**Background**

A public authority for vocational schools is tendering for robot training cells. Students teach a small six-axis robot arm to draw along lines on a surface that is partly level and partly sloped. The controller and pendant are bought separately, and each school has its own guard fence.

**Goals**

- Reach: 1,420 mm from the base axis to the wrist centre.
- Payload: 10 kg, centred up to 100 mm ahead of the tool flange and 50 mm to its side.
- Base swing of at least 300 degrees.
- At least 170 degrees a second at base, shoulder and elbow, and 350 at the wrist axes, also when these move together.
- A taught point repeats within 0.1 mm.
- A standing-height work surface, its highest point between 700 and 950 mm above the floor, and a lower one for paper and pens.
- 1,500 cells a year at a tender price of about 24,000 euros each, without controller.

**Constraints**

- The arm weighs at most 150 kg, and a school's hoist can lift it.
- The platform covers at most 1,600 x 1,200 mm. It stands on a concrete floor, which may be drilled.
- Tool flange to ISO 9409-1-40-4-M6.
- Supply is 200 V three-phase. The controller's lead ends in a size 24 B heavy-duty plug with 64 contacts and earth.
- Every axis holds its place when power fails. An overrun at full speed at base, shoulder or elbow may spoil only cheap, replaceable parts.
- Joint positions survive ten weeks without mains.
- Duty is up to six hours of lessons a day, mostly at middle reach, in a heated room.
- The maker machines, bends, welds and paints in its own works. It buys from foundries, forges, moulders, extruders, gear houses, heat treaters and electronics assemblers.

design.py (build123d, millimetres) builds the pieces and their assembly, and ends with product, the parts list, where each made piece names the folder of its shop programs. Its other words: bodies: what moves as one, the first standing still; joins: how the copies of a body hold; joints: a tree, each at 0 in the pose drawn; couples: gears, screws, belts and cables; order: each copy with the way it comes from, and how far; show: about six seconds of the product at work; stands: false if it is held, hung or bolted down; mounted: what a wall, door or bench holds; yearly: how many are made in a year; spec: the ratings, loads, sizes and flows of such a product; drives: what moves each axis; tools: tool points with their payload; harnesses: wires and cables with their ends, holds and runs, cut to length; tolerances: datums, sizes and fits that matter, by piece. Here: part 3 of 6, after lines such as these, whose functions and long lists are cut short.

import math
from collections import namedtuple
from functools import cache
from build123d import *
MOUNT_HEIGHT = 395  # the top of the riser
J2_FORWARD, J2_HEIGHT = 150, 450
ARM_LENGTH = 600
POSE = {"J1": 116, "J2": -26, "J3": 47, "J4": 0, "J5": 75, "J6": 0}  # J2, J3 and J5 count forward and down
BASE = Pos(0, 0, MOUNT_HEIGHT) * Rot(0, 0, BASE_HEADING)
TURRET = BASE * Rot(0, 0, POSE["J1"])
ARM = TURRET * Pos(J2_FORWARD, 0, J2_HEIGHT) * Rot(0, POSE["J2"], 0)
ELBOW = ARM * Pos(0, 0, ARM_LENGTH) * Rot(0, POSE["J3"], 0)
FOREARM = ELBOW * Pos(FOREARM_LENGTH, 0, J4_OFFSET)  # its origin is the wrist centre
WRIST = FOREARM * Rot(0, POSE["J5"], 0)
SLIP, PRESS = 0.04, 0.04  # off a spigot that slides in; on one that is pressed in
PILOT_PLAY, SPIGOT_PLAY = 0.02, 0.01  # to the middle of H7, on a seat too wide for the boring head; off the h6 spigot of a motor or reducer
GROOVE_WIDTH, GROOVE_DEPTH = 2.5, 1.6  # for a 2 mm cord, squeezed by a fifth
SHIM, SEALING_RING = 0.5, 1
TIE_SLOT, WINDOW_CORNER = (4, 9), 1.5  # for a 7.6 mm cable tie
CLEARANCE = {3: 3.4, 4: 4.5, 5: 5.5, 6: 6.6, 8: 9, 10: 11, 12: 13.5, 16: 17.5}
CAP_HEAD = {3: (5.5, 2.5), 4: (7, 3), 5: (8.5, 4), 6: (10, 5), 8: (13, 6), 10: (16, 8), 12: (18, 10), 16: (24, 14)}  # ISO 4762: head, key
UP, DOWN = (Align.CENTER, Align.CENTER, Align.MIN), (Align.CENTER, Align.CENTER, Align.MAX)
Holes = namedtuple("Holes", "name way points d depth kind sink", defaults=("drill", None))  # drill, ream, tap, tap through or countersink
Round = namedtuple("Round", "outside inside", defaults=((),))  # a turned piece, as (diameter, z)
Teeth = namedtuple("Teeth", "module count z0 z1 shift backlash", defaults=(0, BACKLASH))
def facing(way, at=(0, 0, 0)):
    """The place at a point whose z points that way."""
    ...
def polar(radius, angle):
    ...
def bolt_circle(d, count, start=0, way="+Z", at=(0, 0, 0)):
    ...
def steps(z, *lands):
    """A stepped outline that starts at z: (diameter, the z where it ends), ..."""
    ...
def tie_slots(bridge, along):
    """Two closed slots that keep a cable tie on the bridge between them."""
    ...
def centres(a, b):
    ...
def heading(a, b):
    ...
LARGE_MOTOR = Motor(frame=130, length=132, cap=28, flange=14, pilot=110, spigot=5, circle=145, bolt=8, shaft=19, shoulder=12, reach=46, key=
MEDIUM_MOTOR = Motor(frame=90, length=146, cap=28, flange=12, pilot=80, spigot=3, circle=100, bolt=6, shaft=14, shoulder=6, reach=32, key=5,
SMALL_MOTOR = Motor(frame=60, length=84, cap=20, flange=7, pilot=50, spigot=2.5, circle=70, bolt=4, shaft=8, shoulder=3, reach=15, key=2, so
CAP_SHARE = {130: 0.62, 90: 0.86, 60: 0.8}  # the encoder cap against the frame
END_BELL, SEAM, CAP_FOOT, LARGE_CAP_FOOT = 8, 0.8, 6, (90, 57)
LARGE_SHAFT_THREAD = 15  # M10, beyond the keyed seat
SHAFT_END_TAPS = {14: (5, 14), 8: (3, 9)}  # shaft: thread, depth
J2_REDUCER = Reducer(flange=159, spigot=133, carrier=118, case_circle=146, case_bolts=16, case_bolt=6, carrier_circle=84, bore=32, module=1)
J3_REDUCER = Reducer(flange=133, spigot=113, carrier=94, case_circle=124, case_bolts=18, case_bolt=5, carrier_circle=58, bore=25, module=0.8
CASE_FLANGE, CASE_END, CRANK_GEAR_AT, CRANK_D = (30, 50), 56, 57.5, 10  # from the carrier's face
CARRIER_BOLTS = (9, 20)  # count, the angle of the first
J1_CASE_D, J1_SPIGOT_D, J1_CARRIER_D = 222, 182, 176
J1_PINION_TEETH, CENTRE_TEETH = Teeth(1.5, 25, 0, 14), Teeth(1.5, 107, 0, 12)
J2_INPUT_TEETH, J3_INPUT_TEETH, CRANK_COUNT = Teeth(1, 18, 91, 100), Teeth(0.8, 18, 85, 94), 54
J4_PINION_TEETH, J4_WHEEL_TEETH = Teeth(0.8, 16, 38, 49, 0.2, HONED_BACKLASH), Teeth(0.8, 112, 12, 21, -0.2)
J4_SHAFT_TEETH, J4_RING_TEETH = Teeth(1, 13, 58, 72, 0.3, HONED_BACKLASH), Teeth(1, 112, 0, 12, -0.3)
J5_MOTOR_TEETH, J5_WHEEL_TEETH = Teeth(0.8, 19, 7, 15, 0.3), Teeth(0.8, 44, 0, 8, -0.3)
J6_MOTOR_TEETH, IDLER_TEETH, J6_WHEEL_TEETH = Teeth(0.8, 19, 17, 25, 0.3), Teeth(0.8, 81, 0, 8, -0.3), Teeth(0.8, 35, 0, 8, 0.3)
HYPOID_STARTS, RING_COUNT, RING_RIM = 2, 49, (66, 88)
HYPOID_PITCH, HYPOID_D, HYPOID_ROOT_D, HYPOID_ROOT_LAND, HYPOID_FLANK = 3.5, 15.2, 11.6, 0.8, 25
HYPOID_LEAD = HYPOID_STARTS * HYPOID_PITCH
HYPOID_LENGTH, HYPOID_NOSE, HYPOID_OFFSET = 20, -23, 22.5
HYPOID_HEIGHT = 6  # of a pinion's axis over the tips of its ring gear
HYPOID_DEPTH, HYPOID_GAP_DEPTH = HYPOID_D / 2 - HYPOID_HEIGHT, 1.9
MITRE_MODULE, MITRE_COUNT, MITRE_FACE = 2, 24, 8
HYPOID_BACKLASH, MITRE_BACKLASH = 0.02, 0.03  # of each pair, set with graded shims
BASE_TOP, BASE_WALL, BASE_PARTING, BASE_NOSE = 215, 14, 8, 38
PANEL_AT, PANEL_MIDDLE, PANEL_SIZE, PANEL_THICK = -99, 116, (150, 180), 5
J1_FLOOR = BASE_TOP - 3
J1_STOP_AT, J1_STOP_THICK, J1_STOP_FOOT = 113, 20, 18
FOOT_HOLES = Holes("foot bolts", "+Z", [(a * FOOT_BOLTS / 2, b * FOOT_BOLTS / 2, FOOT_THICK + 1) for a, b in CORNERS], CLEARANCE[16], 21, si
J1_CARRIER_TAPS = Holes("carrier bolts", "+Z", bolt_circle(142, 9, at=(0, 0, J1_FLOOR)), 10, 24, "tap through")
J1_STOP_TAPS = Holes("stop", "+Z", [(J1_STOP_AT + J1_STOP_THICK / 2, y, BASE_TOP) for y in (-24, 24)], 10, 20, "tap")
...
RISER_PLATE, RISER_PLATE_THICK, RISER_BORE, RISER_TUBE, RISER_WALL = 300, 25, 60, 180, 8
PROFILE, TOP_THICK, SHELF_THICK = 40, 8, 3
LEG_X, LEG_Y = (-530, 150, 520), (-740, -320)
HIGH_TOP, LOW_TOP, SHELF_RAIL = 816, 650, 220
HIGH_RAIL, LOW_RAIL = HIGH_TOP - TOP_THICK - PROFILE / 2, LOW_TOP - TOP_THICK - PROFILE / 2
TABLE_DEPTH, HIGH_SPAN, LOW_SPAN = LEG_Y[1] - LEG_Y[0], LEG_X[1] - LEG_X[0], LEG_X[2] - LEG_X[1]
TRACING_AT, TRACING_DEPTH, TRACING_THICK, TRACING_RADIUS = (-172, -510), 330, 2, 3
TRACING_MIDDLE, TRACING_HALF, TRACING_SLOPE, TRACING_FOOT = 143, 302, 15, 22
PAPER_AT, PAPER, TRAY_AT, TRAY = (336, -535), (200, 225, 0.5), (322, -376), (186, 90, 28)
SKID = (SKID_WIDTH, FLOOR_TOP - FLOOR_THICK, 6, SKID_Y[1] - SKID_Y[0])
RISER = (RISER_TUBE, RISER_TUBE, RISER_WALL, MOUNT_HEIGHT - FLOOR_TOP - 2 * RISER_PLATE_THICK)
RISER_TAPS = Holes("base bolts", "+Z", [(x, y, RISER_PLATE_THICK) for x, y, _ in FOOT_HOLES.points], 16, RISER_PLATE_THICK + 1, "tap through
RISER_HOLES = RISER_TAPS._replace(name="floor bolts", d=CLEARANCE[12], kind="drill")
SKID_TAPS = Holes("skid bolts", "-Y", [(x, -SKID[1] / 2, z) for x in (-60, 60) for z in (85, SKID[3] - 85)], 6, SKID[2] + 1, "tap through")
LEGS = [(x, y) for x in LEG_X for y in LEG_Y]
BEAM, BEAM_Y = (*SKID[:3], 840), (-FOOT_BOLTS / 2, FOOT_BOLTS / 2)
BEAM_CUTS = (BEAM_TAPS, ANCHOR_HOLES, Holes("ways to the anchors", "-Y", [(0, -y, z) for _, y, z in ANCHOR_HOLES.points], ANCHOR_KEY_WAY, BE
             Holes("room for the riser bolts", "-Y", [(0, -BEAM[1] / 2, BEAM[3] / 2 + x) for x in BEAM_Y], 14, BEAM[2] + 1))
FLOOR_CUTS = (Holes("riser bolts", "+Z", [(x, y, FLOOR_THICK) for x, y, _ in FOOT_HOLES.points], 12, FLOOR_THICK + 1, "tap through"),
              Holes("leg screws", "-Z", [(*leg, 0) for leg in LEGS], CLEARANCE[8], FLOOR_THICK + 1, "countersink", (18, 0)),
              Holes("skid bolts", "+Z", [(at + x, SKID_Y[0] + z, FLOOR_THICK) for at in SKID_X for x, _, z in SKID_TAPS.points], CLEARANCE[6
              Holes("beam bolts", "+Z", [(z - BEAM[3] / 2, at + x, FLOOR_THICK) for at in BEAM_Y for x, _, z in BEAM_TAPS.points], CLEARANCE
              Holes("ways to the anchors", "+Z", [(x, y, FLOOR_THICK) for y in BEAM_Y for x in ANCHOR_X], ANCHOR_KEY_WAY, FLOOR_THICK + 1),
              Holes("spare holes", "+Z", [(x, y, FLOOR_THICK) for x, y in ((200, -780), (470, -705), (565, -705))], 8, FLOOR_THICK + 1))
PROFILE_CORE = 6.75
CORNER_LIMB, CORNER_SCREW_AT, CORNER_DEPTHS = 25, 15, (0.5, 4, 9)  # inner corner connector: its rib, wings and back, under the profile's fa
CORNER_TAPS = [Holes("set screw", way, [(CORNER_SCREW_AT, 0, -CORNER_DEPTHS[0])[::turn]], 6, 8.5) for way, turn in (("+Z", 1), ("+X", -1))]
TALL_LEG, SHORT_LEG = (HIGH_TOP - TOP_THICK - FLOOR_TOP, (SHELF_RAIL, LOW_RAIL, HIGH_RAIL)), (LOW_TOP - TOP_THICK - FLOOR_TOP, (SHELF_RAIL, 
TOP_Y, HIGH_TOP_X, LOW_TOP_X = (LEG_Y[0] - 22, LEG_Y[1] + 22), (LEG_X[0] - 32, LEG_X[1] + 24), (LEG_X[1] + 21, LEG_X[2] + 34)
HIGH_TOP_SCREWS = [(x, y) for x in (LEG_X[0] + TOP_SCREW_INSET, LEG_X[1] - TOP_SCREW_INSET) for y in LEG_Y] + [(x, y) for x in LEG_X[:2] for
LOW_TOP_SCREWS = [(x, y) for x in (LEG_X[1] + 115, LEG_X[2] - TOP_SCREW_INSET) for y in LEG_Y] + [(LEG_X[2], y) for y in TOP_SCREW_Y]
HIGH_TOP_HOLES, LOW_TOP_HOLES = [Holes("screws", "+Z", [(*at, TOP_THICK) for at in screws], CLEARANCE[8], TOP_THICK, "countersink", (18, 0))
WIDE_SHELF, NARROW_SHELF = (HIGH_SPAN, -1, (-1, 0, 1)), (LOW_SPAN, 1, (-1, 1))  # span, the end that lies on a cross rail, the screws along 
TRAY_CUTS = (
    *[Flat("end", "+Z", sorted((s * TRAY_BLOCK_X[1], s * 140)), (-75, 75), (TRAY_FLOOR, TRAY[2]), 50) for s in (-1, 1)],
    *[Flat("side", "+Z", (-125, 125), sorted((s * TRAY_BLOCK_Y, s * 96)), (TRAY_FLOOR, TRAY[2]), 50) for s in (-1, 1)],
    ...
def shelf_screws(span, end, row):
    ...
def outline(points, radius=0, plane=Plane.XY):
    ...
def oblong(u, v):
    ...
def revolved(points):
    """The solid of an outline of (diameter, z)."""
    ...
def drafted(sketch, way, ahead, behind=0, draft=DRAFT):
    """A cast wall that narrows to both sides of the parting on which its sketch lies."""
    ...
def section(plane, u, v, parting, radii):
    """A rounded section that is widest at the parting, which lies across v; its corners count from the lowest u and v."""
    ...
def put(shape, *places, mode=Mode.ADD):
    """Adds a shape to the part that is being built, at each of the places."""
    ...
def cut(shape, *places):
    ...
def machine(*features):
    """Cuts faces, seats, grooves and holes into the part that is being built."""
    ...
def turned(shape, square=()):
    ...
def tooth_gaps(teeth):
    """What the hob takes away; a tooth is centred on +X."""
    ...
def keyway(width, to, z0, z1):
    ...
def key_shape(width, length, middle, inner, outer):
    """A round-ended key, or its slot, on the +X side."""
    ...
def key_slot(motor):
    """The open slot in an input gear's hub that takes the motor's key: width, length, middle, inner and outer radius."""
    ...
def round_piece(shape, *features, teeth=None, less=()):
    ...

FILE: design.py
@cache
def make_j4_pinion():
    return round_piece(J4_PINION, teeth=J4_PINION_TEETH, less=[key_shape(*key_slot(MEDIUM_MOTOR))])


@cache
def make_j4_compound_shaft():
    return round_piece(J4_SHAFT, teeth=J4_SHAFT_TEETH, less=[key_shape(*J4_KEY, *KEY_SLOT)])


@cache
def make_j4_wheel():
    return round_piece(J4_WHEEL, teeth=J4_WHEEL_TEETH, less=[keyway(*J4_KEYWAY)])


@cache
def make_j4_ring_gear():
    return round_piece(J4_RING_GEAR, J4_RING_HOLES, teeth=J4_RING_TEETH)


@cache
def make_j4_spindle():
    return round_piece(J4_SPINDLE, J4_SPINDLE_HOLES, J4_GROOVE)


@cache
def make_j4_cable_pipe():
    return round_piece(J4_PIPE)


@cache
def make_j4_wear_ring():
    return round_piece(J4_WEAR_RING)


@cache
def make_j4_retainer():
    return round_piece(J4_RETAINER, J4_RETAINER_HOLES)


@cache
def make_inner_spacer():
    return round_piece(INNER_SPACER)


@cache
def make_outer_spacer():
    return round_piece(OUTER_SPACER)


@cache
def make_cross_spacer():
    return round_piece(CROSS_SPACER)


@cache
def make_j5_wheel():
    return round_piece(J5_WHEEL, WHEEL_PIN, teeth=J5_WHEEL_TEETH)


@cache
def make_j6_wheel():
    return round_piece(J6_WHEEL, WHEEL_PIN, teeth=J6_WHEEL_TEETH)


@cache
def make_j5_motor_pinion():
    return round_piece(J5_MOTOR_PINION, teeth=J5_MOTOR_TEETH, less=[keyway(*PINION_KEYWAY)])


@cache
def make_j6_drive_shaft():
    return round_piece(J6_DRIVE_SHAFT, teeth=J6_MOTOR_TEETH, less=[keyway(*PINION_KEYWAY)])


@cache
def make_idler():
    return round_piece(IDLER, teeth=IDLER_TEETH)


@cache
def make_idler_pin():
    return round_piece(IDLER_PIN)


@cache
def make_j5_hub():
    return round_piece(J5_HUB, J5_HUB_HOLES, J5_HUB_DOWELS)


@cache
def make_j5_retainer():
    return round_piece(J5_RETAINER, J5_RETAINER_HOLES)


@cache
def make_flange():
    return round_piece(FLANGE, FLANGE_TAPS, FLANGE_HOLES, FLANGE_DOWEL)


@cache
def make_j6_pipe():
    return round_piece(J6_PIPE)


@cache
def make_j6_retainer():
    return round_piece(J6_RETAINER, J6_RETAINER_HOLES)


@cache
def make_wear_ring():
    return round_piece(WEAR_RING)


@cache
def make_wrist_lid():
    return round_piece(WRIST_LID, LID_HOLES)


@cache
def make_tool_adapter():
    return round_piece(TOOL_ADAPTER, ADAPTER_HOLES, ADAPTER_DOWEL)


@cache
def make_tool_sleeve():
    return round_piece(TOOL_SLEEVE, *SLEEVE_CUTS)


@cache
def make_pen():
    return round_piece(PEN, PEN_TAP)


@cache
def make_pen_tip():
    return round_piece(PEN_TIP)


@cache
def make_draw_nut():
    with BuildPart() as nut:
        with BuildSketch():
            RegularPolygon(DRAW_NUT[0] / 2, 6, major_radius=False)
        extrude(amount=DRAW_NUT[1])
        machine(*DRAW_NUT_TAPS)
    return nut.part

@cache
def make_hypoid_pinion():
    """A groove's middle lies on +X at the nose."""
    nose, root, over = HYPOID_PINION.outside[-1][1], HYPOID_ROOT_D / 2, HYPOID_D / 2 + 0.2
    wide = HYPOID_ROOT_LAND / 2 + (over - root) * math.tan(math.radians(HYPOID_FLANK))
    vee = outline(((root, -HYPOID_ROOT_LAND / 2), (over, -wide), (over, wide), (root, HYPOID_ROOT_LAND / 2)), plane=Plane.XZ)
    groove = Solid.sweep(vee.face(), Edge.make_helix(HYPOID_LEAD, HYPOID_LEAD, root), is_frenet=True)
    with BuildPart() as pinion:
        put(turned(HYPOID_PINION, square=(HYPOID_D,)), Rot(0, 0, 100))
        collar = pinion.edges().filter_by(GeomType.CIRCLE).filter_by_position(Axis.Z, HYPOID_NECK_AT - 0.1, HYPOID_NECK_AT + 0.1)
        fillet(collar.sort_by(SortBy.RADIUS)[0], HYPOID_NECK_FILLET)
        for k in range(math.ceil(HYPOID_LENGTH / HYPOID_PITCH) + HYPOID_STARTS):
            cut(groove, Pos(0, 0, nose - k * HYPOID_PITCH - HYPOID_LEAD / 4) * Rot(0, 0, -90))
        machine(PINION_PINS)
    return pinion.part


def hypoid_flank(radius, depth, side):
    """The point of a ring gear's flank at this radius and depth: the farthest that the thread sweeps to that side as the two turn together."""
    height, lever, swept = HYPOID_HEIGHT + depth, HYPOID_PITCH * RING_COUNT / math.tau, []
    for k in range(-100, 101):
        aside = k / 50  # from the pinion's axis
        y = aside - HYPOID_OFFSET
        x = -math.sqrt(radius**2 - y**2)
        half_tooth = (HYPOID_PITCH - HYPOID_ROOT_LAND + HYPOID_BACKLASH) / 2 - (math.hypot(aside, height) - HYPOID_ROOT_D / 2) * math.tan(math.radians(HYPOID_FLANK))
        advance = x - HYPOID_NOSE - HYPOID_LEAD * math.atan2(aside, height) / math.tau - side * half_tooth
        swept.append(side * math.degrees(math.atan2(y, x) - advance / lever))
    return Vector(*polar(radius, side * max(swept)), RING_THICK - depth)


def hypoid_section(radius):
    """A gap, square to its length: two flanks and a round root."""
    before, middle = [(hypoid_flank(r, HYPOID_DEPTH, -1) + hypoid_flank(r, HYPOID_DEPTH, 1)) / 2 for r in (radius - 0.1, radius)]
    along = (middle - before).normalized()

    def corner(depth, side):
        r = radius
        for _ in range(8):
            at = hypoid_flank(r, depth, side)
            r -= (at - middle).dot(along) * along.dot(middle) / radius
        return at

    left, right = [[corner(depth, side) for depth in (-0.1, HYPOID_DEPTH / 2, HYPOID_DEPTH)] for side in (-1, 1)]
    root = (left[-1] + right[-1]) / 2 - Vector(0, 0, HYPOID_GAP_DEPTH - HYPOID_DEPTH)
    return Wire([*[Edge.make_three_point_arc(*arc) for arc in (left, (left[-1], root, right[-1]), right[::-1])], Edge.make_line(right[0], left[0])])


@cache
def hypoid_gaps():
    inner, outer = RING_RIM[0] / 2 - 1.2, RING_RIM[1] / 2 + 1.4
    one = Solid.make_loft([hypoid_section(inner + (outer - inner) * k / 5) for k in range(6)])
    return [one.rotate(Axis.Z, 360 * k / RING_COUNT) for k in range(RING_COUNT)]


@cache
def make_j5_ring_gear():
    with BuildPart() as gear:
        add(turned(J5_RING_GEAR))
        machine(J5_RING_HOLES, J5_RING_DOWELS)
        add(hypoid_gaps(), mode=Mode.SUBTRACT)
    return gear.part


@cache
def make_j6_ring_gear():
    outer, inner, depth = J6_RING_RECESS
    with BuildPart() as gear:
        add(turned(J6_RING_GEAR))
        cut(revolved(oblong((inner, outer), (RING_THICK - depth, RING_THICK))))
        cut(keyway(*J6_KEYWAY))
        machine(J6_PULLER_HOLES)
        add(hypoid_gaps(), mode=Mode.SUBTRACT)
    return gear.part


def mitre_flank(count=6):
    """The +Y flank of the gap on +X, from root to tip, at the back of the teeth: a spherical involute of 20 degrees on a radial foot."""
    pitch, cone = math.radians(45), MITRE_R * math.sqrt(2)
    base = math.asin(math.sin(pitch) * math.cos(math.radians(20)))
    root, top = [pitch + math.atan(share * MITRE_MODULE / cone) for share in (-1.2, 1.1)]

    def unrolled(slope):
        return math.acos(math.cos(slope) / math.cos(base)) / math.sin(base) - math.acos(math.tan(base) / math.tan(slope)) if slope > base else 0

    flank = []
    for slope in [root] + [base + (top - base) * (k / (count - 1)) ** 1.3 for k in range(count)]:
        half = math.pi / (2 * MITRE_COUNT) + MITRE_BACKLASH / (4 * MITRE_R) + unrolled(slope) - unrolled(pitch)
        ray = Vector(*polar(math.sin(slope), math.degrees(half)), math.cos(slope))
        flank.append(ray * 2 * MITRE_R / (ray.X + ray.Z))
    return flank


def mitre_gaps():
    """Straight bevel gaps that run toward the apex at the origin; one is centred on +X."""
    ends = []
    for share in (MITRE_TOE - 0.04, 1.04):
        left, right = [[Vector(p.X, side * p.Y, p.Z) * share for p in mitre_flank()] for side in (1, -1)]
        floor = Wire.make_polygon([left[1], left[0], right[0], right[1]], close=False)
        ends.append(Wire([Edge.make_spline(left[:0:-1]), *floor.edges(), Edge.make_spline(right[1:]), Edge.make_line(right[-1], left[-1])]))
    one = Solid.make_loft(ends, ruled=True)
    return [one.rotate(Axis.Z, 360 * k / MITRE_COUNT) for k in range(MITRE_COUNT)]


@cache
def make_cross_shaft():
    with BuildPart() as shaft:
        put(turned(CROSS_SHAFT), Rot(0, 0, 180 / MITRE_COUNT))
        cut(key_shape(*CROSS_SLOT, *KEY_SLOT))
        machine(CROSS_SHAFT_TAP)
        add(mitre_gaps(), mode=Mode.SUBTRACT)
    return shaft.part


@cache
def make_j6_mitre_gear():
    with BuildPart() as gear:
        put(turned(J6_MITRE_GEAR), Rot(0, 0, 180 / MITRE_COUNT))
        machine(MITRE_TAPS, MITRE_DOWEL)
        add(mitre_gaps(), mode=Mode.SUBTRACT)
    return gear.part


# ================================================================ plates, covers and brackets
def plate(points, radius, thickness, *hole_sets, windows=()):
    """A flat piece with rounded corners; each set of holes is (diameter, places)."""
    with BuildPart() as piece:
        with BuildSketch():
            add(outline(points, radius))
            for window in windows:
                add(window, mode=Mode.SUBTRACT)
            for d, places in hole_sets:
                with Locations(*places):
                    Circle(d / 2, mode=Mode.SUBTRACT)
        extrude(amount=thickness, dir=(0, 0, 1))
    return piece.part


def centred(width, height, at=(0, 0)):
    return oblong((at[0] - width / 2, at[0] + width / 2), (at[1] - height / 2, at[1] + height / 2))


@cache
def panel_blank():
    windows = [outline(centred(36, 108, CONNECTOR_AT), 3), outline(centred(59, 59, BATTERY_AT), 8)]
    return plate(centred(*PANEL_SIZE), 8, PANEL_THICK, (CLEARANCE[5], [(y, z - PANEL_MIDDLE) for _, y, z in PANEL_TAPS.points]), windows=windows)


@cache
def make_connector_panel():
    with BuildPart() as panel:
        add(panel_blank())
        machine(*PANEL_THREADS)
    return panel.part


@cache
def make_encoder_board():
    return plate(centred(*BOARD_SIZE), 0, BOARD_THICK, (3.2, BOARD_HOLES))


@cache
def cover_blank():
    return plate(COVER_OUTLINE, 8, COVER_THICK, *[(CLEARANCE[taps.d], [(x, z) for x, _, z in taps.points]) for taps in (FOREARM_COVER_TAPS, WRIST_COVER_TAPS, COVER_BOLT_TAP)])


@cache
def make_side_cover():
    with BuildPart() as cover:
        add(cover_blank())
        machine(COVER_PLUG_TAP)
    return cover.part


def motor_plate_blank():
    near, far, half, near_radius, far_radius = WRIST_SECTION
    with BuildPart() as blank:
        with BuildSketch():
            add(section(Plane.XY, (near, far), (-half, half), 0, (near_radius, far_radius, far_radius, near_radius)))
            split(bisect_by=Plane.YZ.offset(COVER_SEAT))
        extrude(amount=MOTOR_PLATE_THICK, dir=(0, 0, 1))
    return blank.part


@cache
def make_motor_plate():
    with BuildPart() as piece:
        add(motor_plate_blank())
        machine(*MOTOR_PLATE_CUTS)
    return piece.part


@cache
def keeper_blank(thickness):
    """Two rings that take the thrust of the hypoid pinions, each between two screws."""
    with BuildPart() as blank:
        with BuildSketch() as sketch:
            with Locations(KEEPER_MIDDLE):
                Rectangle(math.dist(J5_PINION_AT, J6_PINION_AT), 22, rotation=heading(J5_PINION_AT, J6_PINION_AT))
            with Locations(J5_PINION_AT, J6_PINION_AT):
                Circle(KEEPER_RING / 2)
            for axis, screw in KEEPER_ARMS:
                SlotCenterPoint((Vector(axis) + Vector(screw)) / 2, screw, KEEPER_LOBE)
            offset(amount=1.5)
            offset(amount=-1.5)
            with Locations(J5_PINION_AT, J6_PINION_AT):
                Circle(KEEPER_BORE / 2, mode=Mode.SUBTRACT)
        extrude(amount=thickness)
    return blank.part


@cache
def make_bearing_keeper():
    with BuildPart() as keeper:
        add(keeper_blank(KEEPER_THICK))
        machine(KEEPER_HOLES)
    return keeper.part


@cache
def j1_stop_blank():
    return plate([*J1_STOP_SIDE, *[(-x, y) for x, y in J1_STOP_SIDE[::-1]]], 3, J1_STOP_THICK)


@cache
def make_j1_stop():
    with BuildPart() as stop:
        add(j1_stop_blank())
        machine(J1_STOP_HOLES)
    return stop.part


@cache
def make_j5_shim():
    with BuildPart() as shim:
        with BuildSketch():
            Circle(43)
            Circle(J5_RING_BORE / 2 + 0.2, mode=Mode.SUBTRACT)
            with Locations(*[at[:2] for at in J5_RING_HOLES.points + J5_RING_DOWELS.points]):
                Circle(CLEARANCE[5] / 2, mode=Mode.SUBTRACT)
        extrude(amount=SHIM)
    return shim.part


def pressure_ring(reducer):
    with BuildPart() as ring:
        with BuildSketch():
            Circle((reducer.carrier_circle + PRESSURE_RING_WIDTH) / 2)
            Circle((reducer.carrier_circle - PRESSURE_RING_WIDTH) / 2, mode=Mode.SUBTRACT)
            with PolarLocations(reducer.carrier_circle / 2, *CARRIER_BOLTS):
                Circle(CLEARANCE[10] / 2, mode=Mode.SUBTRACT)
        extrude(amount=PRESSURE_RING_THICK)
    return ring.part


@cache
def make_j2_pressure_ring():
    return pressure_ring(J2_REDUCER)


@cache
def make_j3_pressure_ring():
    return pressure_ring(J3_REDUCER)


@cache
def make_cable_plate():
    low, high = CLAMP_HEIGHTS
    side = ((13, low - 34), (13, low - 9), (34, low - 9), (34, low + 9), (13, low + 9), (13, high - 9), (34, high - 9), (34, high + 9), (13, high + 9), (13, high + 20))
    slots = [outline(centred(*slot), WINDOW_CORNER) for z in ARM_TIES.values() for slot in tie_slots(8, z)]  # under the harness
    return plate([*side, *[(-x, y) for x, y in side[::-1]]], 4, BRACKET_THICK, (CLEARANCE[6], [(x, z) for x, _, z in ARM_CLAMP_TAPS.points]), windows=slots)


def bracket_blade(bracket):
    return plate(bracket.blade, 2, BRACKET_THICK, *[(SOCKET_HOLE, [at]) for at in bracket.sockets])


def angle_bracket(bracket):
    middle = BRACKET_THICK / 2
    with BuildPart() as piece:
        with BuildSketch(Plane.XZ):
            with BuildLine():
                FilletPolyline((bracket.foot, middle), (middle, middle), (middle, bracket.leg), radius=BEND_RADIUS + middle)
            trace(line_width=BRACKET_THICK)
        extrude(amount=bracket.width / 2, both=True)
        if bracket.blade:
            put(bracket_blade(bracket), Plane.YZ.location)
        with Locations(*bracket.holes):
            Cylinder(CLEARANCE[bracket.bolt] / 2, BRACKET_THICK, align=UP, mode=Mode.SUBTRACT)
        for window in bracket.windows:
            extrude(outline(centred(*window), WINDOW_CORNER, Plane.YZ), BRACKET_THICK, dir=(1, 0, 0), mode=Mode.SUBTRACT)
    return piece.part


@cache
def make_tie_bracket():
    return angle_bracket(TIE_BRACKET)


@cache
def make_base_bracket():
    return angle_bracket(BASE_BRACKET)


@cache
def make_socket_bracket():
    return angle_bracket(SOCKET_BRACKET)


@cache
def make_tie_arm():
    return angle_bracket(TIE_ARM)


@cache
def make_tie_strip():
    return plate(TIE_STRIP_OUTLINE, 3, BRACKET_THICK, (CLEARANCE[5], [p[::2] for p in TIE_STRIP_TAPS.points]), windows=[outline(centred(*TIE_STRIP_SLOT), WINDOW_CORNER)])


@cache
def make_arch_bracket():
    return angle_bracket(ARCH_BRACKET)


@cache
def make_shoulder_bracket():
    return angle_bracket(SHOULDER_BRACKET)


@cache
def make_connector_bracket():
    return angle_bracket(CONNECTOR_BRACKET)


@cache
def make_loop_bracket():
    return plate(LOOP_BRACKET_OUTLINE, 4, BRACKET_THICK, (CLEARANCE[5], [p[::2] for p in LOOP_BRACKET_TAPS.points]), (8, [(189, 128)]), (3.5, [(144, z) for z in (126, 135, 144)]))


@cache
def make_elbow_bracket():
    slots = [Pos(*ELBOW_TIE) * Rot(0, 0, 49) * outline(centred(*slot), WINDOW_CORNER) for slot in tie_slots(7, 0)]  # along the harness
    return plate(ELBOW_BRACKET_OUTLINE, 4, BRACKET_THICK, (CLEARANCE[5], [p[:2] for p in ELBOW_BRACKET_TAPS.points]), windows=slots)


@cache
def make_tool_plate():
    width, length, thickness = TOOL_PLATE
    return plate(oblong((-width / 2, width / 2), (2, 2 + length)), 3, thickness, (6, [(0, z) for _, _, z in SLEEVE_CUTS[1].points]))


# ================================================================ the cell
@cache
def floor_blank():
    return plate(oblong(FLOOR_X, FLOOR_Y), 30, FLOOR_THICK, (18, [(x + 50 * a, y + 50 * b) for x, a in zip(FLOOR_X, (1, -1)) for y, b in zip(FLOOR_Y, (1, -1))]))


@cache
def make_floor_plate():
    with BuildPart() as floor:
        add(floor_blank())
        machine(*FLOOR_CUTS)
    return floor.part


def box_tube(width, height, wall, length):
    with BuildPart() as tube:
        with BuildSketch():
            RectangleRounded(width, height, 2 * wall)
            RectangleRounded(width - 2 * wall, height - 2 * wall, wall, mode=Mode.SUBTRACT)
        extrude(amount=length)
    return tube.part


@cache
def make_skid():
    with BuildPart() as skid:
        add(box_tube(*SKID))
        machine(SKID_TAPS)
    return skid.part


@cache
def make_cross_beam():
    with BuildPart() as beam:
        add(box_tube(*BEAM))
        machine(*BEAM_CUTS)
    return beam.part


@cache
def make_riser_tube():
    return box_tube(*RISER)


@cache
def riser_blank():
    return plate(centred(RISER_PLATE, RISER_PLATE), 15, RISER_PLATE_THICK, (RISER_BORE, [(0, 0)]))


@cache
def make_riser_foot():
    with BuildPart() as foot:
        add(riser_blank())
        machine(RISER_HOLES)
    return foot.part


@cache
def make_riser_top():
    with BuildPart() as top:
        add(riser_blank())
        machine(RISER_TAPS)
    return top.part


def profile_outline():
    """A 40 x 40 section with four 8 mm slots, and the hollows in its corners."""
    half = PROFILE / 2
    slot = ((half - 1.5, half), (half, half - 1.5), (half, 4), (half - 4, 4), (half - 4, 9), (12, 9), (7.5, 4.5))
    side = [*[(x, -y) for x, y in slot[1:]], *slot[:0:-1]]
    hollow = ((12, 12), (17.5, 12), (17.5, 17.5), (12, 17.5))
    quarters = [lambda x, y: (x, y), lambda x, y: (-y, x), lambda x, y: (-x, -y), lambda x, y: (y, -x)]
    return [turn(*p) for turn in quarters for p in side], [[turn(*p) for p in hollow] for turn in quarters]


def profile_cuts(length, key_heights=()):
    ends = [Holes("core", way, [(0, 0, z)], 8, 24, "tap") for way, z in (("-Z", 0), ("+Z", length))]
    keys = [Holes("key holes", way, [(*at, z - FLOOR_TOP) for z in key_heights], 7, 18) for way, at in (("+X", (8, 0)), ("+Y", (0, 8))) if key_heights]
    return ends[:1] + keys if keys else ends


def profile_bar(length, key_heights=()):
    edge, hollows = profile_outline()
    with BuildPart() as bar:
        add(plate(edge, 0, length, (PROFILE_CORE, [(0, 0)]), windows=[outline(hollow) for hollow in hollows]))
        machine(*profile_cuts(length, key_heights))
    return bar.part


@cache
def make_tall_leg():
    return profile_bar(*TALL_LEG)


@cache
def make_short_leg():
    return profile_bar(*SHORT_LEG)


@cache
def make_long_rail():
    return profile_bar(HIGH_SPAN - PROFILE)


@cache
def make_short_rail():
    return profile_bar(LOW_SPAN - PROFILE)


@cache
def make_cross_rail():
    return profile_bar(TABLE_DEPTH - PROFILE)


def table_top(x, screws):
    with BuildPart() as top:
        add(plate(oblong(x, TOP_Y), 3, TOP_THICK))
        machine(screws)
    return top.part


@cache
def make_high_top():
    return table_top(HIGH_TOP_X, HIGH_TOP_HOLES)


@cache
def make_low_top():
    return table_top(LOW_TOP_X, LOW_TOP_HOLES)


def shelf(span, end, row):
    """It lies between the legs, and a tongue at its outer end covers the cross rail."""
    x, y = (span - PROFILE) / 2 - 1, (TABLE_DEPTH + PROFILE) / 2
    side = ((-x, y), (x, y), (x, y - PROFILE - 1), ((span + PROFILE) / 2, y - PROFILE - 1))
    return plate([(end * u, s * v) for s in (1, -1) for u, v in side[::s]], 2, SHELF_THICK, (CLEARANCE[8], shelf_screws(span, end, row)))


@cache
def make_wide_shelf():
    return shelf(*WIDE_SHELF)


@cache
def make_narrow_shelf():
    return shelf(*NARROW_SHELF)


@cache
def make_tracing_sheet():
    rise = (TRACING_HALF - TRACING_MIDDLE) * math.tan(math.radians(TRACING_SLOPE))
    side = ((TRACING_MIDDLE, 0), (TRACING_HALF, rise), (TRACING_HALF, 0), (TRACING_HALF - TRACING_FOOT, 0))
    with BuildPart() as sheet:
        with BuildSketch(Plane.XZ):
            with BuildLine():
                FilletPolyline(*[(s * x, z + TRACING_THICK / 2) for s in (-1, 1) for x, z in side[::s]], radius=TRACING_RADIUS + TRACING_THICK / 2)
            trace(line_width=TRACING_THICK)
        extrude(amount=TRACING_DEPTH / 2, both=True)
    return sheet.part


@cache
def make_pen_tray():
    with BuildPart() as tray:
        Box(*TRAY, align=UP)
        machine(*TRAY_CUTS)
    return tray.part


@cache
def make_paper():
    with BuildPart() as paper:
        Box(*PAPER, align=UP)
    return paper.part


# ================================================================ bought units
def octagon(across, corner):
    a, b = across / 2, across / 2 - corner
    return ((a, -b), (a, b), (b, a), (-b, a), (-a, b), (-a, -b), (-b, -a), (b, -a))


def motor_rooms(motor):
    """Where the magnets and the brake lie along a motor, whose flange face is z = 0 and whose shaft points up."""
    return (-0.66 * motor.length, -motor.flange - 6), (-0.95 * motor.length, -0.72 * motor.length)


def motor_sockets(motor):
    """The mouths of the power socket and the encoder socket, each with the way it faces."""
    rear = -motor.length - motor.cap
    if not motor.socket:
        return ((9, 0, rear - 6), "-Z"), ((-9, 0, rear - 6), "-Z")
    cap_side = motor.frame * CAP_SHARE[motor.frame] / 2 + 10
    encoder = ((cap_side, 0, rear + 12), "+X") if motor is LARGE_MOTOR else ((0, -cap_side, rear + 12), "-Y")
    return ((motor.frame / 2 + 14, 0, 22 - motor.length), "+X"), encoder


@cache
def make_motor_stator(motor):
    magnets, brake = motor_rooms(motor)
    with BuildPart() as case:
        extrude(outline(octagon(motor.frame, motor.frame / 16)), motor.flange, dir=(0, 0, -1))
        extrude(outline(octagon(motor.frame, 0.3 * motor.frame), 2), motor.length, dir=(0, 0, -1))
        with BuildSketch(Plane.XY.offset(END_BELL - motor.length)):  # the seam of the end bell
            Circle(motor.frame)
            add(outline(octagon(motor.frame - 2 * SEAM, 0.3 * motor.frame), 2), mode=Mode.SUBTRACT)
        extrude(amount=SEAM, mode=Mode.SUBTRACT)
        Cylinder((motor.pilot - SPIGOT_PLAY) / 2, motor.spigot, align=UP)
        machine(Holes("bolts", "+Z", bolt_circle(motor.circle, 4, 45), CLEARANCE[motor.bolt], motor.flange))
        journal = motor.shaft + 4.06
        cut(revolved([(0, -motor.length), *steps(-motor.length, (journal, brake[0]), (0.8 * motor.frame, brake[1]), (journal, magnets[0] - 2), (motor.frame / 2 + 1, magnets[1] + 2), (journal, motor.spigot)), (0, motor.spigot)]))
        if motor.socket:
            at, way = motor_sockets(motor)[0]
            with Locations(facing(way, at)):
                Cylinder(motor.socket / 2, 14, align=DOWN)
                with Locations((0, 0, -10)):
                    Box(motor.socket + 8, motor.socket + 8, 5, align=DOWN)
    return case.part


@cache
def make_motor_rotor(motor):
    magnets, brake = motor_rooms(motor)
    journal, rear = motor.shaft + 4, -motor.length - 8
    lands = [(0.4 * motor.frame, rear + 2), (journal, brake[1] - 6), (0.6 * motor.frame, brake[1] - 3), (journal, magnets[0]), (motor.frame / 2, magnets[1]), (journal, motor.shoulder), (motor.shaft, motor.reach)]
    if motor is LARGE_MOTOR:
        lands.append((10, motor.reach + LARGE_SHAFT_THREAD))
    with BuildPart() as rotor:  # code disc, brake disc, magnets and shaft
        add(turned(Round(steps(rear, *lands))))
        add(key_shape(motor.key, (motor.reach - motor.shoulder - motor.key) // 2 * 2, (motor.reach + motor.shoulder) / 2, motor.shaft / 2 - 0.6 * motor.key, motor.shaft / 2 + 0.4 * motor.key))
        if motor.shaft in SHAFT_END_TAPS:
            machine(Holes("draw bolt", "+Z", [(0, 0, motor.reach)], *SHAFT_END_TAPS[motor.shaft], "tap"))
    return rotor.part


@cache
def make_motor_brake(motor):
    rear, front = motor_rooms(motor)[1]
    bore = motor.shaft + 8
    return turned(Round(steps(rear, (0.8 * motor.frame, front)), steps(rear, (bore, front - 6.2), (0.6 * motor.frame + 2, front - 2.8), (bore, front))))


@cache
def make_motor_encoder(motor):
    across, rear = motor.frame * CAP_SHARE[motor.frame], Plane.XY.offset(-motor.length)
    with BuildPart() as cap:
        extrude(outline(octagon(across, 0.27 * across), 4, rear), motor.cap, dir=(0, 0, -1))
        fillet(cap.edges().group_by(Axis.Z)[0], 3)
        screws = [facing("-Z", at) for at in bolt_circle(across, 4, 45, at=(0, 0, -motor.length - CAP_FOOT))]
        with Locations(*screws):
            Cylinder(4.5, motor.cap, align=UP, mode=Mode.SUBTRACT)
        extrude(outline(octagon(across + 6, 0.28 * across), 4, rear), CAP_FOOT, dir=(0, 0, -1))
        if motor is LARGE_MOTOR:
            for turn in (1, -1):
                extrude(outline(centred(*LARGE_CAP_FOOT[::turn]), 5, rear), CAP_FOOT, dir=(0, 0, -1))
        put(make_cap_screw(3, 4), *screws)
        with Locations(rear):
            Cylinder(0.25 * motor.frame, motor.cap - 6, align=DOWN, mode=Mode.SUBTRACT)
        for at, way in motor_sockets(motor)[bool(motor.socket):]:
            with Locations(facing(way, at)):
                Cylinder(6, 12, align=DOWN) if motor.socket else Box(12, 16, 8, align=DOWN)
    return cap.part


def ball_rows(d, heights, radius, mode=Mode.ADD):
    with Locations(*[(0, 0, z) for z in heights]):
        Torus(d / 2, radius, mode=mode)


def o_ring_groove(spigot, z):
    return (spigot - SPIGOT_PLAY, z - 1.3), (spigot - 3.2, z + 1.3)


@cache
def make_reducer_case(reducer):
    front, back = CASE_FLANGE
    outside = steps(8, (reducer.spigot, front), (reducer.flange, back), *o_ring_groove(reducer.spigot, back + 3), (reducer.spigot - SPIGOT_PLAY, CASE_END))
    with BuildPart() as case:
        add(turned(Round(outside, steps(8, (reducer.carrier + 10, 14), (reducer.carrier + 0.5, CASE_END)))))
        ball_rows(reducer.carrier, (20, 49), 3.53, Mode.SUBTRACT)  # the tracks of the two main bearings
        machine(Holes("bolts", "+Z", bolt_circle(reducer.case_circle, reducer.case_bolts, at=(0, 0, back)), CLEARANCE[reducer.case_bolt], back - front))
    return case.part


def crank_teeth(reducer):
    return Teeth(reducer.module, CRANK_COUNT, CRANK_GEAR_AT, CRANK_GEAR_AT + 7)


def crank_radius(reducer):
    return centres(crank_teeth(reducer), J2_INPUT_TEETH)


@cache
def make_reducer_carrier(reducer):
    d = reducer.carrier
    outside = steps(0, (d - SPIGOT_PLAY, 25), (d - 24, 26), (d - 2, 34), (d - 24, 35), (d - 2, 43), (d - 24, 44), (d - SLIP, CASE_END))
    with BuildPart() as carrier:
        add(turned(Round(outside, steps(0, (reducer.bore, CASE_END)))))
        ball_rows(d, (20, 49), 3.5)
        machine(Holes("bolts", "-Z", bolt_circle(reducer.carrier_circle, *CARRIER_BOLTS), 10, 19), Holes("cranks", "+Z", bolt_circle(2 * crank_radius(reducer), 3, at=(0, 0, CASE_END)), CRANK_D + 0.06, 32))
    return carrier.part


@cache
def make_reducer_crank(reducer):
    teeth = crank_teeth(reducer)
    with BuildPart() as crank:
        add(turned(Round(steps(25, (CRANK_D, CASE_END + 0.1), (14, teeth.z0), (tip(teeth), teeth.z1))), square=(tip(teeth),)))
        add(tooth_gaps(teeth), mode=Mode.SUBTRACT)
    return crank.part

@cache
def make_j1_reducer_case():
    top = TURRET_UNDERSIDE - J1_FLOOR
    with BuildPart() as case:
        add(turned(Round(steps(8, (J1_CASE_D, top), *o_ring_groove(J1_SPIGOT_D, top + 3.5), (J1_SPIGOT_D - SPIGOT_PLAY, 60)), steps(8, (190, 15), (178, 17), (166.5, 60)))))
        ball_rows(166, (22, 46), 4.03, Mode.SUBTRACT)
        machine(Holes("bolts", "+Z", [(x, y, top) for x, y, _ in J1_CASE_HOLES.points], 8, 19))
    return case.part


@cache
def make_j1_reducer_carrier():
    with BuildPart() as carrier:
        add(turned(Round(steps(0, (J1_CARRIER_D - SPIGOT_PLAY, 16), (166, 60)), steps(0, (60, 23.9), (70.06, 60)))))
        ball_rows(166, (22, 46), 4)
        machine(Holes("bolts", "+Z", [(x, y, 60) for x, y, _ in J1_CARRIER_TAPS.points], CLEARANCE[10], 60, sink=(17, 11)))
    return carrier.part


@cache
def make_j1_reducer_sleeve():
    top = CENTRE_GEAR_AT - J1_FLOOR
    return round_piece(Round(steps(24, (70, top - 12), (114, top), (64 - SLIP, top + 3)), steps(24, (57, top + 3))), Holes("screws", "+Z", [(x, y, top) for x, y, _ in CENTRE_GEAR_HOLES.points], 5, 12))


@cache
def make_ball_bearing(bore, outside, width, outer):
    section, ball = (outside - bore) / 2, min(0.3 * (outside - bore) / 2, 0.35 * width)
    with BuildPart() as ring:
        add(turned(Round(*[steps(0, (d, width)) for d in ((outside, outside - 0.6 * section) if outer else (bore + 0.6 * section, bore))])))
        ball_rows(bore + section, [width / 2], ball + 0.02 * outer, Mode.SUBTRACT if outer else Mode.ADD)
    return ring.part


@cache
def make_crossed_roller_bearing(bore, outside, width, outer):
    pitch, roller, middle = (bore + outside) / 2, 0.26 * width, width / 2
    edge, land, ridge = (outside, pitch + 1, pitch + 2 * roller + 0.06) if outer else (bore, pitch - 1, pitch + 2 * roller)
    half = (ridge - land) / 2
    return revolved([(edge, 0), (land, 0), (land, middle - half), (ridge, middle), (land, middle + half), (land, width), (edge, width)])


def make_needle_bearing_cup():
    with BuildPart() as cup:
        Cylinder(NEEDLE_BEARING_OD / 2, NEEDLE_BEARING_L)
        fillet(cup.edges().filter_by(GeomType.CIRCLE), 0.8 * NEEDLE_BEARING_WALL)  # drawn and rolled over
        Cylinder(NEEDLE_BEARING_OD / 2 - NEEDLE_BEARING_WALL, NEEDLE_BEARING_L - 2 * NEEDLE_BEARING_WALL, mode=Mode.SUBTRACT)
        Cylinder(NEEDLE_BEARING_BORE / 2 + 0.2 * NEEDLE_BEARING_NEEDLE, NEEDLE_BEARING_L, mode=Mode.SUBTRACT)  # the lips keep the cage in
    return Pos(0, 0, NEEDLE_BEARING_L / 2) * cup.part


def make_needle_bearing_needles():
    middle, room = (NEEDLE_BEARING_BORE + NEEDLE_BEARING_NEEDLE) / 2, NEEDLE_BEARING_L - 2 * NEEDLE_BEARING_WALL
    with BuildPart() as needles:
        Cylinder(middle + 0.25 * NEEDLE_BEARING_NEEDLE, room - 0.2)  # the cage
        Cylinder(middle - 0.2 * NEEDLE_BEARING_NEEDLE, room, mode=Mode.SUBTRACT)
        with PolarLocations(middle, NEEDLE_BEARING_N):
            Cylinder(NEEDLE_BEARING_NEEDLE / 2 - 0.01, room - 0.4 * NEEDLE_BEARING_NEEDLE - 0.6)
    return Pos(0, 0, NEEDLE_BEARING_L / 2) * needles.part


@cache
def make_oil_seal(bore, outside, width):
    """Its air side lies on z = 0."""
    shape = ((0.25, 0), (1, 0), (1, 1), (0.75, 1), (0.75, 0.3), (0.45, 0.3), (0.45, 0.9), (0.2, 0.9), (0, 0.75), (0, 0.65), (0.25, 0.3))
    return revolved([(bore + a * (outside - bore), b * width) for a, b in shape])


@cache
def make_o_ring(bore, cord):
    with BuildPart() as ring:
        Torus((bore + cord) / 2, cord / 2)
    return ring.part


@cache
def make_washer(bore, outside, thickness):
    return revolved(oblong((bore, outside), (0, thickness)))


def socket_screw(shape, key, top, depth):
    with BuildPart() as screw:
        add(revolved(shape))
        with BuildSketch(Plane.XY.offset(top)):
            RegularPolygon(key / 2, 6, major_radius=False)
        extrude(amount=-depth, mode=Mode.SUBTRACT)
    return screw.part


def shank(d, length):
    return [(0, -length), (0.8 * d, -length), (d, 0.1 * d - length)]


@cache
def make_cap_screw(d, length):
    head, key = CAP_HEAD[d]
    return socket_screw([*shank(d, length), (d, 0), (head, 0), (head, 0.9 * d), (0.9 * head, d), (0, d)], key, d, 0.55 * d)


@cache
def make_button_screw(d, length):
    head, high = {3: 5.7, 5: 9.5, 6: 10.5, 8: 14}[d], 0.55 * d
    return socket_screw([*shank(d, length), (d, 0), (head, 0), (head, 0.15 * high), (0.85 * head, 0.55 * high), (0.5 * head, high), (0, high)], d // 2 + 1, high, 0.6 * high)


@cache
def make_countersunk_screw(d, length):
    return socket_screw([*shank(d, length), (d, -0.62 * d), (2.24 * d, 0), (0, 0)], d // 2 + 1, 0, 0.35 * d)


@cache
def make_set_screw(d, length):
    return socket_screw([*shank(d, length), (d, 0), (0, 0)], d / 2, 0, 0.4 * length)


@cache
def make_nut(d, flats, height):
    with BuildPart() as nut:
        with BuildSketch():
            RegularPolygon(flats / 2, 6, major_radius=False)
            Circle(d / 2, mode=Mode.SUBTRACT)
        extrude(amount=height)
    return nut.part


@cache
def make_slot_nut():
    return plate(centred(20, 13), 1, 5, (8, [(0, 0)]))


@cache
def make_corner_connector():
    """It lies in the slots of a rail (under z = 0) and its leg (behind x = 0); a set screw in each limb lifts its wings against the slot's lips."""
    rib, wings, back = CORNER_DEPTHS
    with BuildPart() as connector:
        extrude(outline(((-back, -back), (CORNER_LIMB, -back), (CORNER_LIMB, -rib), (-rib, -rib), (-rib, CORNER_LIMB), (-back, CORNER_LIMB)), plane=Plane.XZ), 3.9, both=True)
        for turn in (1, -1):
            extrude(outline(oblong(*((1, CORNER_LIMB), (-back, -wings))[::turn]), plane=Plane.XZ), 7, both=True)
        machine(*CORNER_TAPS)
    return connector.part


@cache
def make_pin(d, length):
    return turned(Round(steps(0, (d, length))))


@cache
def make_key(width, length, middle):
    return key_shape(width, length, middle, KEY_SLOT[0], KEY_SLOT[0] + width)


@cache
def make_earth_bar():
    """It lies on z = 0; the wires go in from above, and their screws from -x."""
    with BuildPart() as bar:
        Box(*EARTH_BAR, align=UP)
        with Locations(facing("-X", (-EARTH_BAR[0] / 2, 0, EARTH_BAR[2] / 2))), GridLocations(EARTH_PITCH, 0, EARTH_WAYS, 1):
            Cylinder(3, 4, align=UP)
        with GridLocations(0, EARTH_PITCH, 1, EARTH_WAYS):
            Cylinder(2.2, EARTH_BAR[2], align=UP, mode=Mode.SUBTRACT)
        machine(Holes("screws", "+Z", [(0, y, EARTH_BAR[2]) for y in EARTH_BAR_SCREWS], CLEARANCE[5], EARTH_BAR[2]))
    return bar.part


@cache
def make_buffer():
    """A rubber cap that is stretched over a stop post, whose end is z = 0."""
    with BuildPart() as buffer:
        with Locations((0, 0, 3)):
            Cylinder(18, 35, align=DOWN)
        fillet(buffer.edges().sort_by(Axis.Z)[-1], 3)
        Cylinder(POST_D / 2 - 0.5, 35, align=DOWN, mode=Mode.SUBTRACT)
    return buffer.part


@cache
def make_sight_glass():
    with BuildPart() as glass:
        add(make_nut(12, 20, 6))
        Cylinder(7, 10, align=DOWN)
        Cylinder(6, 4, align=UP)
    return glass.part


@cache
def make_standoff():
    with BuildPart() as post:
        add(make_nut(3, 5.5, BOARD_STANDOFF))
        with Locations((0, 0, 2)):
            Cylinder(1.5, 2 + PANEL_THICK, align=DOWN)
    return post.part


@cache
def make_base_connector():
    """Bulkhead housing with two locking levers and a modular insert; its flange lies on z = 0."""
    with BuildPart() as housing:
        add(plate(centred(43, 140), 4, 4, (CLEARANCE[4], [(x - CONNECTOR_AT[0], y - CONNECTOR_AT[1]) for x, y in CONNECTOR_SCREWS])))
        extrude(outline(centred(40, 118), 5), 29, dir=(0, 0, 1))
        extrude(outline(centred(34, 104), 2), 12, dir=(0, 0, -1))
        extrude(outline(centred(33, 106), 3, Plane.XY.offset(16)), 14, dir=(0, 0, 1), mode=Mode.SUBTRACT)
        with Locations((0, 0, 16)), GridLocations(6, 6, 4, 16):
            Cylinder(1.25, 10, align=UP)
        for end in (-1, 1):
            lever = [(end * y, z) for y, z in ((18, 12), (18, 24), (34, 40), (48, 34), (58, 14), (44, 8))]
            for side in (-22, 20):
                extrude(outline(lever, 3, Plane.YZ.offset(side)), 2, dir=(1, 0, 0))
            with Locations(facing("+X", (0, end * 36, 35))):
                Cylinder(3, 42)
    return housing.part


@cache
def make_battery_case():
    with BuildPart() as case:
        add(plate(centred(64, 86), 5, 3, (CLEARANCE[5], [(x - BATTERY_AT[0], y - BATTERY_AT[1]) for x, y in BATTERY_SCREWS])))
        extrude(outline(centred(58, 58), 10), 51, dir=(0, 0, -1))
        with Locations(*[(*at, 3) for at in CELL_PLACES]):
            Cylinder(CELL[0] / 2 + 0.2, CELL[1], align=DOWN, mode=Mode.SUBTRACT)
    return case.part


@cache
def make_battery_cap():
    with BuildPart() as cap:
        add(plate(centred(64, 86), 5, 3, (CLEARANCE[5], [(x - BATTERY_AT[0], y - BATTERY_AT[1]) for x, y in BATTERY_SCREWS])))
        add(drafted(outline(centred(60, 62), 10, Plane.XY.offset(3)), "+Z", 7, draft=20))
        with Locations(*[(0, y) for _, y in CELL_PLACES[::2]]):
            Box(BRIDGE_LENGTH + 0.2, BRIDGE_WIDTH + 0.2, BRIDGE_RISE, align=UP, mode=Mode.SUBTRACT)
    return cap.part


@cache
def make_cell_bridge():
    """A leaf that joins two cells; its ends are drawn 0.2 into them."""
    back = [(s * x, z) for s in (-1, 1) for x, z in ((4, BRIDGE_RISE), (10, 0.1), (BRIDGE_LENGTH / 2, 0.1))[::s]]
    with BuildPart() as leaf:
        extrude(outline(back + [(x, z - 0.3) for x, z in back[::-1]], plane=Plane.XZ), BRIDGE_WIDTH / 2, both=True)
    return leaf.part


@cache
def make_cell():
    return turned(Round(steps(0, (CELL[0], CELL[1] - 1.5), (7, CELL[1]))))


# ================================================================ where each copy sits
def up(place, z, spin=0):
    return place * Pos(0, 0, z) * Rot(0, 0, spin)


def flipped(place):
    return place * Rot(180, 0, 0)


def heads(frame, holes, lift=0):
    """The seats of the screws in these holes, lifted by what they clamp."""
    return [up(frame * facing(holes.way, at), lift - (holes.sink[1] if holes.sink else 0)) for at in holes.points]


def in_groove(frame, groove):
    return up(frame * facing(groove.way, groove.at), -GROOVE_DEPTH / 2)


def motor_bolts(place, motor):
    return [flipped(place * Pos(at)) for at in bolt_circle(motor.circle, 4, 45, at=(0, 0, -motor.flange))]


def meshed(a, spin, a_teeth, b, b_teeth):
    """How far the gear at b is turned to mesh with the one at a."""
    line = heading(a, b)
    return (line + 180 - (180 - (line - spin) * a_teeth.count) / b_teeth.count) % (360 / b_teeth.count)


def cranks(carrier, reducer):
    return [up(carrier * Pos(at), 0, meshed((0, 0), 0, J2_INPUT_TEETH, at, crank_teeth(reducer))) for at in bolt_circle(2 * crank_radius(reducer), 3)]


def rails(name):
    return [at for piece, at, _ in RAILS if piece == name]


RISER_FOOT = Pos(0, 0, FLOOR_TOP)
RAILS = [
    *[("Long rail", facing("+X", (LEG_X[0] + PROFILE / 2, y, z)), HIGH_SPAN - PROFILE) for z in (SHELF_RAIL, HIGH_RAIL) for y in LEG_Y],
    *[("Short rail", facing("+X", (LEG_X[1] + PROFILE / 2, y, z)), LOW_SPAN - PROFILE) for z in (SHELF_RAIL, LOW_RAIL) for y in LEG_Y],
    *[("Cross rail", facing("+Y", (x, LEG_Y[0] + PROFILE / 2, z)), TABLE_DEPTH - PROFILE) for heights in ([SHELF_RAIL] * 3, (HIGH_RAIL, HIGH_RAIL, LOW_RAIL)) for x, z in zip(LEG_X, heights)],
]
# A rail's end has a screw in its core, which a key reaches through the leg. At the middle legs the long shelf rails cover those holes,
# so the short ones have two corner connectors there, one above and one below
RAIL_ENDS = [(k, end) for k, (_, at, length) in enumerate(RAILS) for end in (flipped(at), up(at, length))]
COVERED_ENDS = [(k, end) for k, end in RAIL_ENDS if (round(end.position.X), round(end.position.Z)) == (LEG_X[1] + PROFILE / 2, SHELF_RAIL)]
RAIL_SCREWS = [(k, up(end, 4)) for k, end in RAIL_ENDS if (k, end) not in COVERED_ENDS]
RAIL_CORNERS = [(k, up(Pos(end.position) * Rot(turn, 0, 0), PROFILE / 2)) for k, end in COVERED_ENDS for turn in (0, 180)]
SHELVES = [((a + b) / 2, sum(LEG_Y) / 2) for a, b in zip(LEG_X, LEG_X[1:])]
SHELF_SCREWS = [(at[0] + x, at[1] + y) for at, sizes in zip(SHELVES, (WIDE_SHELF, NARROW_SHELF)) for x, y in shelf_screws(*sizes)]
SLOT_NUTS = [(*at, z) for screws, z in ((SHELF_SCREWS, SHELF_RAIL), (LOW_TOP_SCREWS, LOW_RAIL), (HIGH_TOP_SCREWS, HIGH_RAIL)) for at in screws]

PANEL = BASE * facing("-X", (PANEL_AT, 0, PANEL_MIDDLE))
BATTERY = PANEL * Pos(*BATTERY_AT, PANEL_THICK)
BOARD = flipped(PANEL * Pos(*BOARD_AT, -BOARD_STANDOFF))
EARTH, PANEL_EARTH = BASE * facing("-Z", (*EARTH_BAR_AT, BASE_CEILING)), flipped(PANEL * Pos(*PANEL_EARTH_AT))
J1_CARRIER, J1_CASE = up(BASE, J1_FLOOR), up(TURRET, J1_FLOOR)
J1_MOTOR = TURRET * facing("-Z", (*J1_MOTOR_AT, J1_MOTOR_FACE))
J1_CENTRE = up(TURRET, 0, meshed(J1_MOTOR_AT, 0, J1_PINION_TEETH, (0, 0), CENTRE_TEETH))
J2_CARRIER, J2_CASE = TURRET * facing("-Y", (J2_FORWARD, J2_CARRIER_FACE, J2_HEIGHT)), ARM * facing("-Y", (0, J2_CARRIER_FACE, 0))
J2_MOTOR = up(J2_CARRIER, J2_CARRIER_FACE - J2_MOTOR_FACE)
J3_CARRIER, J3_CASE = ELBOW * facing("-Y", (0, J3_CARRIER_FACE, 0)), ARM * facing("-Y", (0, J3_CARRIER_FACE, ARM_LENGTH))
J3_MOTOR = up(J3_CARRIER, J3_CARRIER_FACE - J3_MOTOR_FACE)
J2_POSTS, J3_POST_PLACE = [TURRET * facing("-Y", at) for at in J2_BUFFERS], ELBOW * facing("-Y", J3_POST_BORE.at)
J4_LINE = ELBOW * facing("+X", (0, *J4_AXIS))
J4_SHAFT_SPIN = meshed(J4_AXIS, 0, J4_RING_TEETH, J4_SHAFT_AT, J4_SHAFT_TEETH)
J4_PINION_SPIN = meshed(J4_SHAFT_AT, J4_SHAFT_SPIN, J4_WHEEL_TEETH, J4_MOTOR_AT, J4_PINION_TEETH)
J4_LAYSHAFT = up(ELBOW * facing("+X", (0, *J4_SHAFT_AT)), 0, J4_SHAFT_SPIN)
J4_MOTOR = ELBOW * facing("+X", (J4_MOTOR_FACE, *J4_MOTOR_AT))
SOCKETS = up(ELBOW * facing("+Y", (-62, CONNECTOR_BRACKET_AT[1], 20)), 0, 90)
MOTOR_PLATE = FOREARM * facing("+X", (FOREARM_FRONT, 0, 0))
J5_MOTOR, J6_MOTOR = MOTOR_PLATE * Pos(*J5_MOTOR_AT), MOTOR_PLATE * Pos(*J6_MOTOR_AT)
CROSS_SPIN = POSE["J5"] - 180 / MITRE_COUNT
HYPOID_RATIO, CREST_SPIN = RING_COUNT / HYPOID_STARTS, -180 / HYPOID_STARTS
PINION_SPINS = (CREST_SPIN + HYPOID_RATIO * POSE["J5"], CREST_SPIN + 180 - HYPOID_RATIO * CROSS_SPIN)
PINION_LINES = [up(FOREARM * facing("+X", (0, *at)), 0, spin) for at, spin in zip((J5_PINION_AT, J6_PINION_AT), PINION_SPINS)]
WRIST_WHEELS = [up(PINION_LINES[0], J5_WHEEL_AT), flipped(up(PINION_LINES[1], J6_WHEEL_AT))]
J5_MOTOR_SPIN = meshed(J5_PINION_AT, PINION_SPINS[0], J5_WHEEL_TEETH, J5_MOTOR_AT, J5_MOTOR_TEETH)
IDLER_SPIN = meshed(J6_PINION_AT, PINION_SPINS[1], J6_WHEEL_TEETH, IDLER_AT, IDLER_TEETH)
J6_MOTOR_SPIN = meshed(IDLER_AT, IDLER_SPIN, IDLER_TEETH, J6_MOTOR_AT, J6_MOTOR_TEETH)
IDLER_LINE = FOREARM * facing("+X", (0, *IDLER_AT))
IDLER_BEARINGS = [up(IDLER_LINE, IDLER_FACE + x) for x in (0, IDLER_BEARING[2] + IDLER_RIB)]
MOTOR_PINIONS = [up(J5_MOTOR, SMALL_MOTOR.shoulder, J5_MOTOR_SPIN), up(J6_MOTOR, SMALL_MOTOR.shoulder, J6_MOTOR_SPIN)]
COVER = FOREARM * facing("-Y", (0, COVER_SEAT, 0))
J5_RETAINER_PLACE = FOREARM * facing("+Y", (0, J5_BEARING_FACE, 0))
J5_RING = WRIST * facing("-Y", (0, J5_RING_AT, 0))
CROSS = FOREARM * Rot(0, CROSS_SPIN, 0)
LID = WRIST * facing("+Y", (0, TILT_SIDE - 4.4, 0))
J6_LINE = WRIST * facing("+X")
J6_FLANGE, SLEEVE = up(J6_LINE, J6_BEARING_AT), up(J6_LINE, TOOL_SLEEVE_AT)

PLACES = {  # piece: its body (or one for each copy), and the places of its copies
    "Floor plate": ("ground", [Pos(0, 0, FLOOR_TOP - FLOOR_THICK)]),
    "Skid": ("ground", [facing("+Y", (x, SKID_Y[0], SKID[1] / 2)) for x in SKID_X]),
    "Skid bolt": ("ground", heads(Pos(0, 0, FLOOR_TOP - FLOOR_THICK), FLOOR_CUTS[2])),
    "Cross beam": ("ground", [up(facing("+X", (-BEAM[3] / 2, y, BEAM[1] / 2)), 0, 180) for y in BEAM_Y]),
    "Beam bolt": ("ground", heads(Pos(0, 0, FLOOR_TOP - FLOOR_THICK), FLOOR_CUTS[3])),
    "Riser foot": ("ground", [RISER_FOOT]),
    "Riser tube": ("ground", [up(RISER_FOOT, RISER_PLATE_THICK)]),
    "Riser top": ("ground", [Pos(0, 0, MOUNT_HEIGHT - RISER_PLATE_THICK)]),
    "Riser bolt": ("ground", heads(RISER_FOOT, RISER_HOLES)),
    "Tall leg": ("ground", [*[Pos(*leg, FLOOR_TOP) for leg in LEGS[:4]]]),
    "Short leg": ("ground", [*[Pos(*leg, FLOOR_TOP) for leg in LEGS[4:]]]),
    "Leg screw": ("ground", heads(Pos(0, 0, FLOOR_TOP - FLOOR_THICK), FLOOR_CUTS[1])),
    "Long rail": ("ground", rails("Long rail")),
    "Short rail": ("ground", rails("Short rail")),
    "Cross rail": ("ground", rails("Cross rail")),
    "Rail screw": ("ground", [at for _, at in RAIL_SCREWS]),
    "Corner connector": ("ground", [at for _, at in RAIL_CORNERS]),
    "Corner set screw": ("ground", [screw for taps in CORNER_TAPS for _, at in RAIL_CORNERS for screw in heads(at, taps)]),
    "Slot nut": ("ground", [up(Pos(x, y), z + PROFILE / 2 - 9, 90 * (x in LEG_X)) for x, y, z in SLOT_NUTS]),
    "Wide shelf": ("ground", [Pos(*SHELVES[0], SHELF_RAIL + PROFILE / 2)]),
    "Narrow shelf": ("ground", [Pos(*SHELVES[1], SHELF_RAIL + PROFILE / 2)]),
    "Shelf screw": ("ground", [Pos(*at, SHELF_RAIL + PROFILE / 2 + SHELF_THICK) for at in SHELF_SCREWS]),
    "High top": ("ground", [Pos(0, 0, HIGH_TOP - TOP_THICK)]),
    "Low top": ("ground", [Pos(0, 0, LOW_TOP - TOP_THICK)]),
    "Top screw": ("ground", [*heads(Pos(0, 0, HIGH_TOP - TOP_THICK), HIGH_TOP_HOLES), *heads(Pos(0, 0, LOW_TOP - TOP_THICK), LOW_TOP_HOLES)]),
    "Tracing sheet": ("ground", [Pos(*TRACING_AT, HIGH_TOP)]),
    "Pen tray": ("ground", [Pos(*TRAY_AT, LOW_TOP)]),
    "Paper": ("ground", [Pos(*PAPER_AT, LOW_TOP)]),
    "Base": ("ground", [BASE]),
    "Base bolt": ("ground", heads(BASE, FOOT_HOLES)),
    "J1 stop": ("ground", [BASE * facing("+X", (J1_STOP_AT, 0, BASE_TOP))]),
    "J1 stop bolt": ("ground", heads(BASE, J1_STOP_TAPS, J1_STOP_FOOT)),
    "Earth bar": ("ground", [EARTH]),
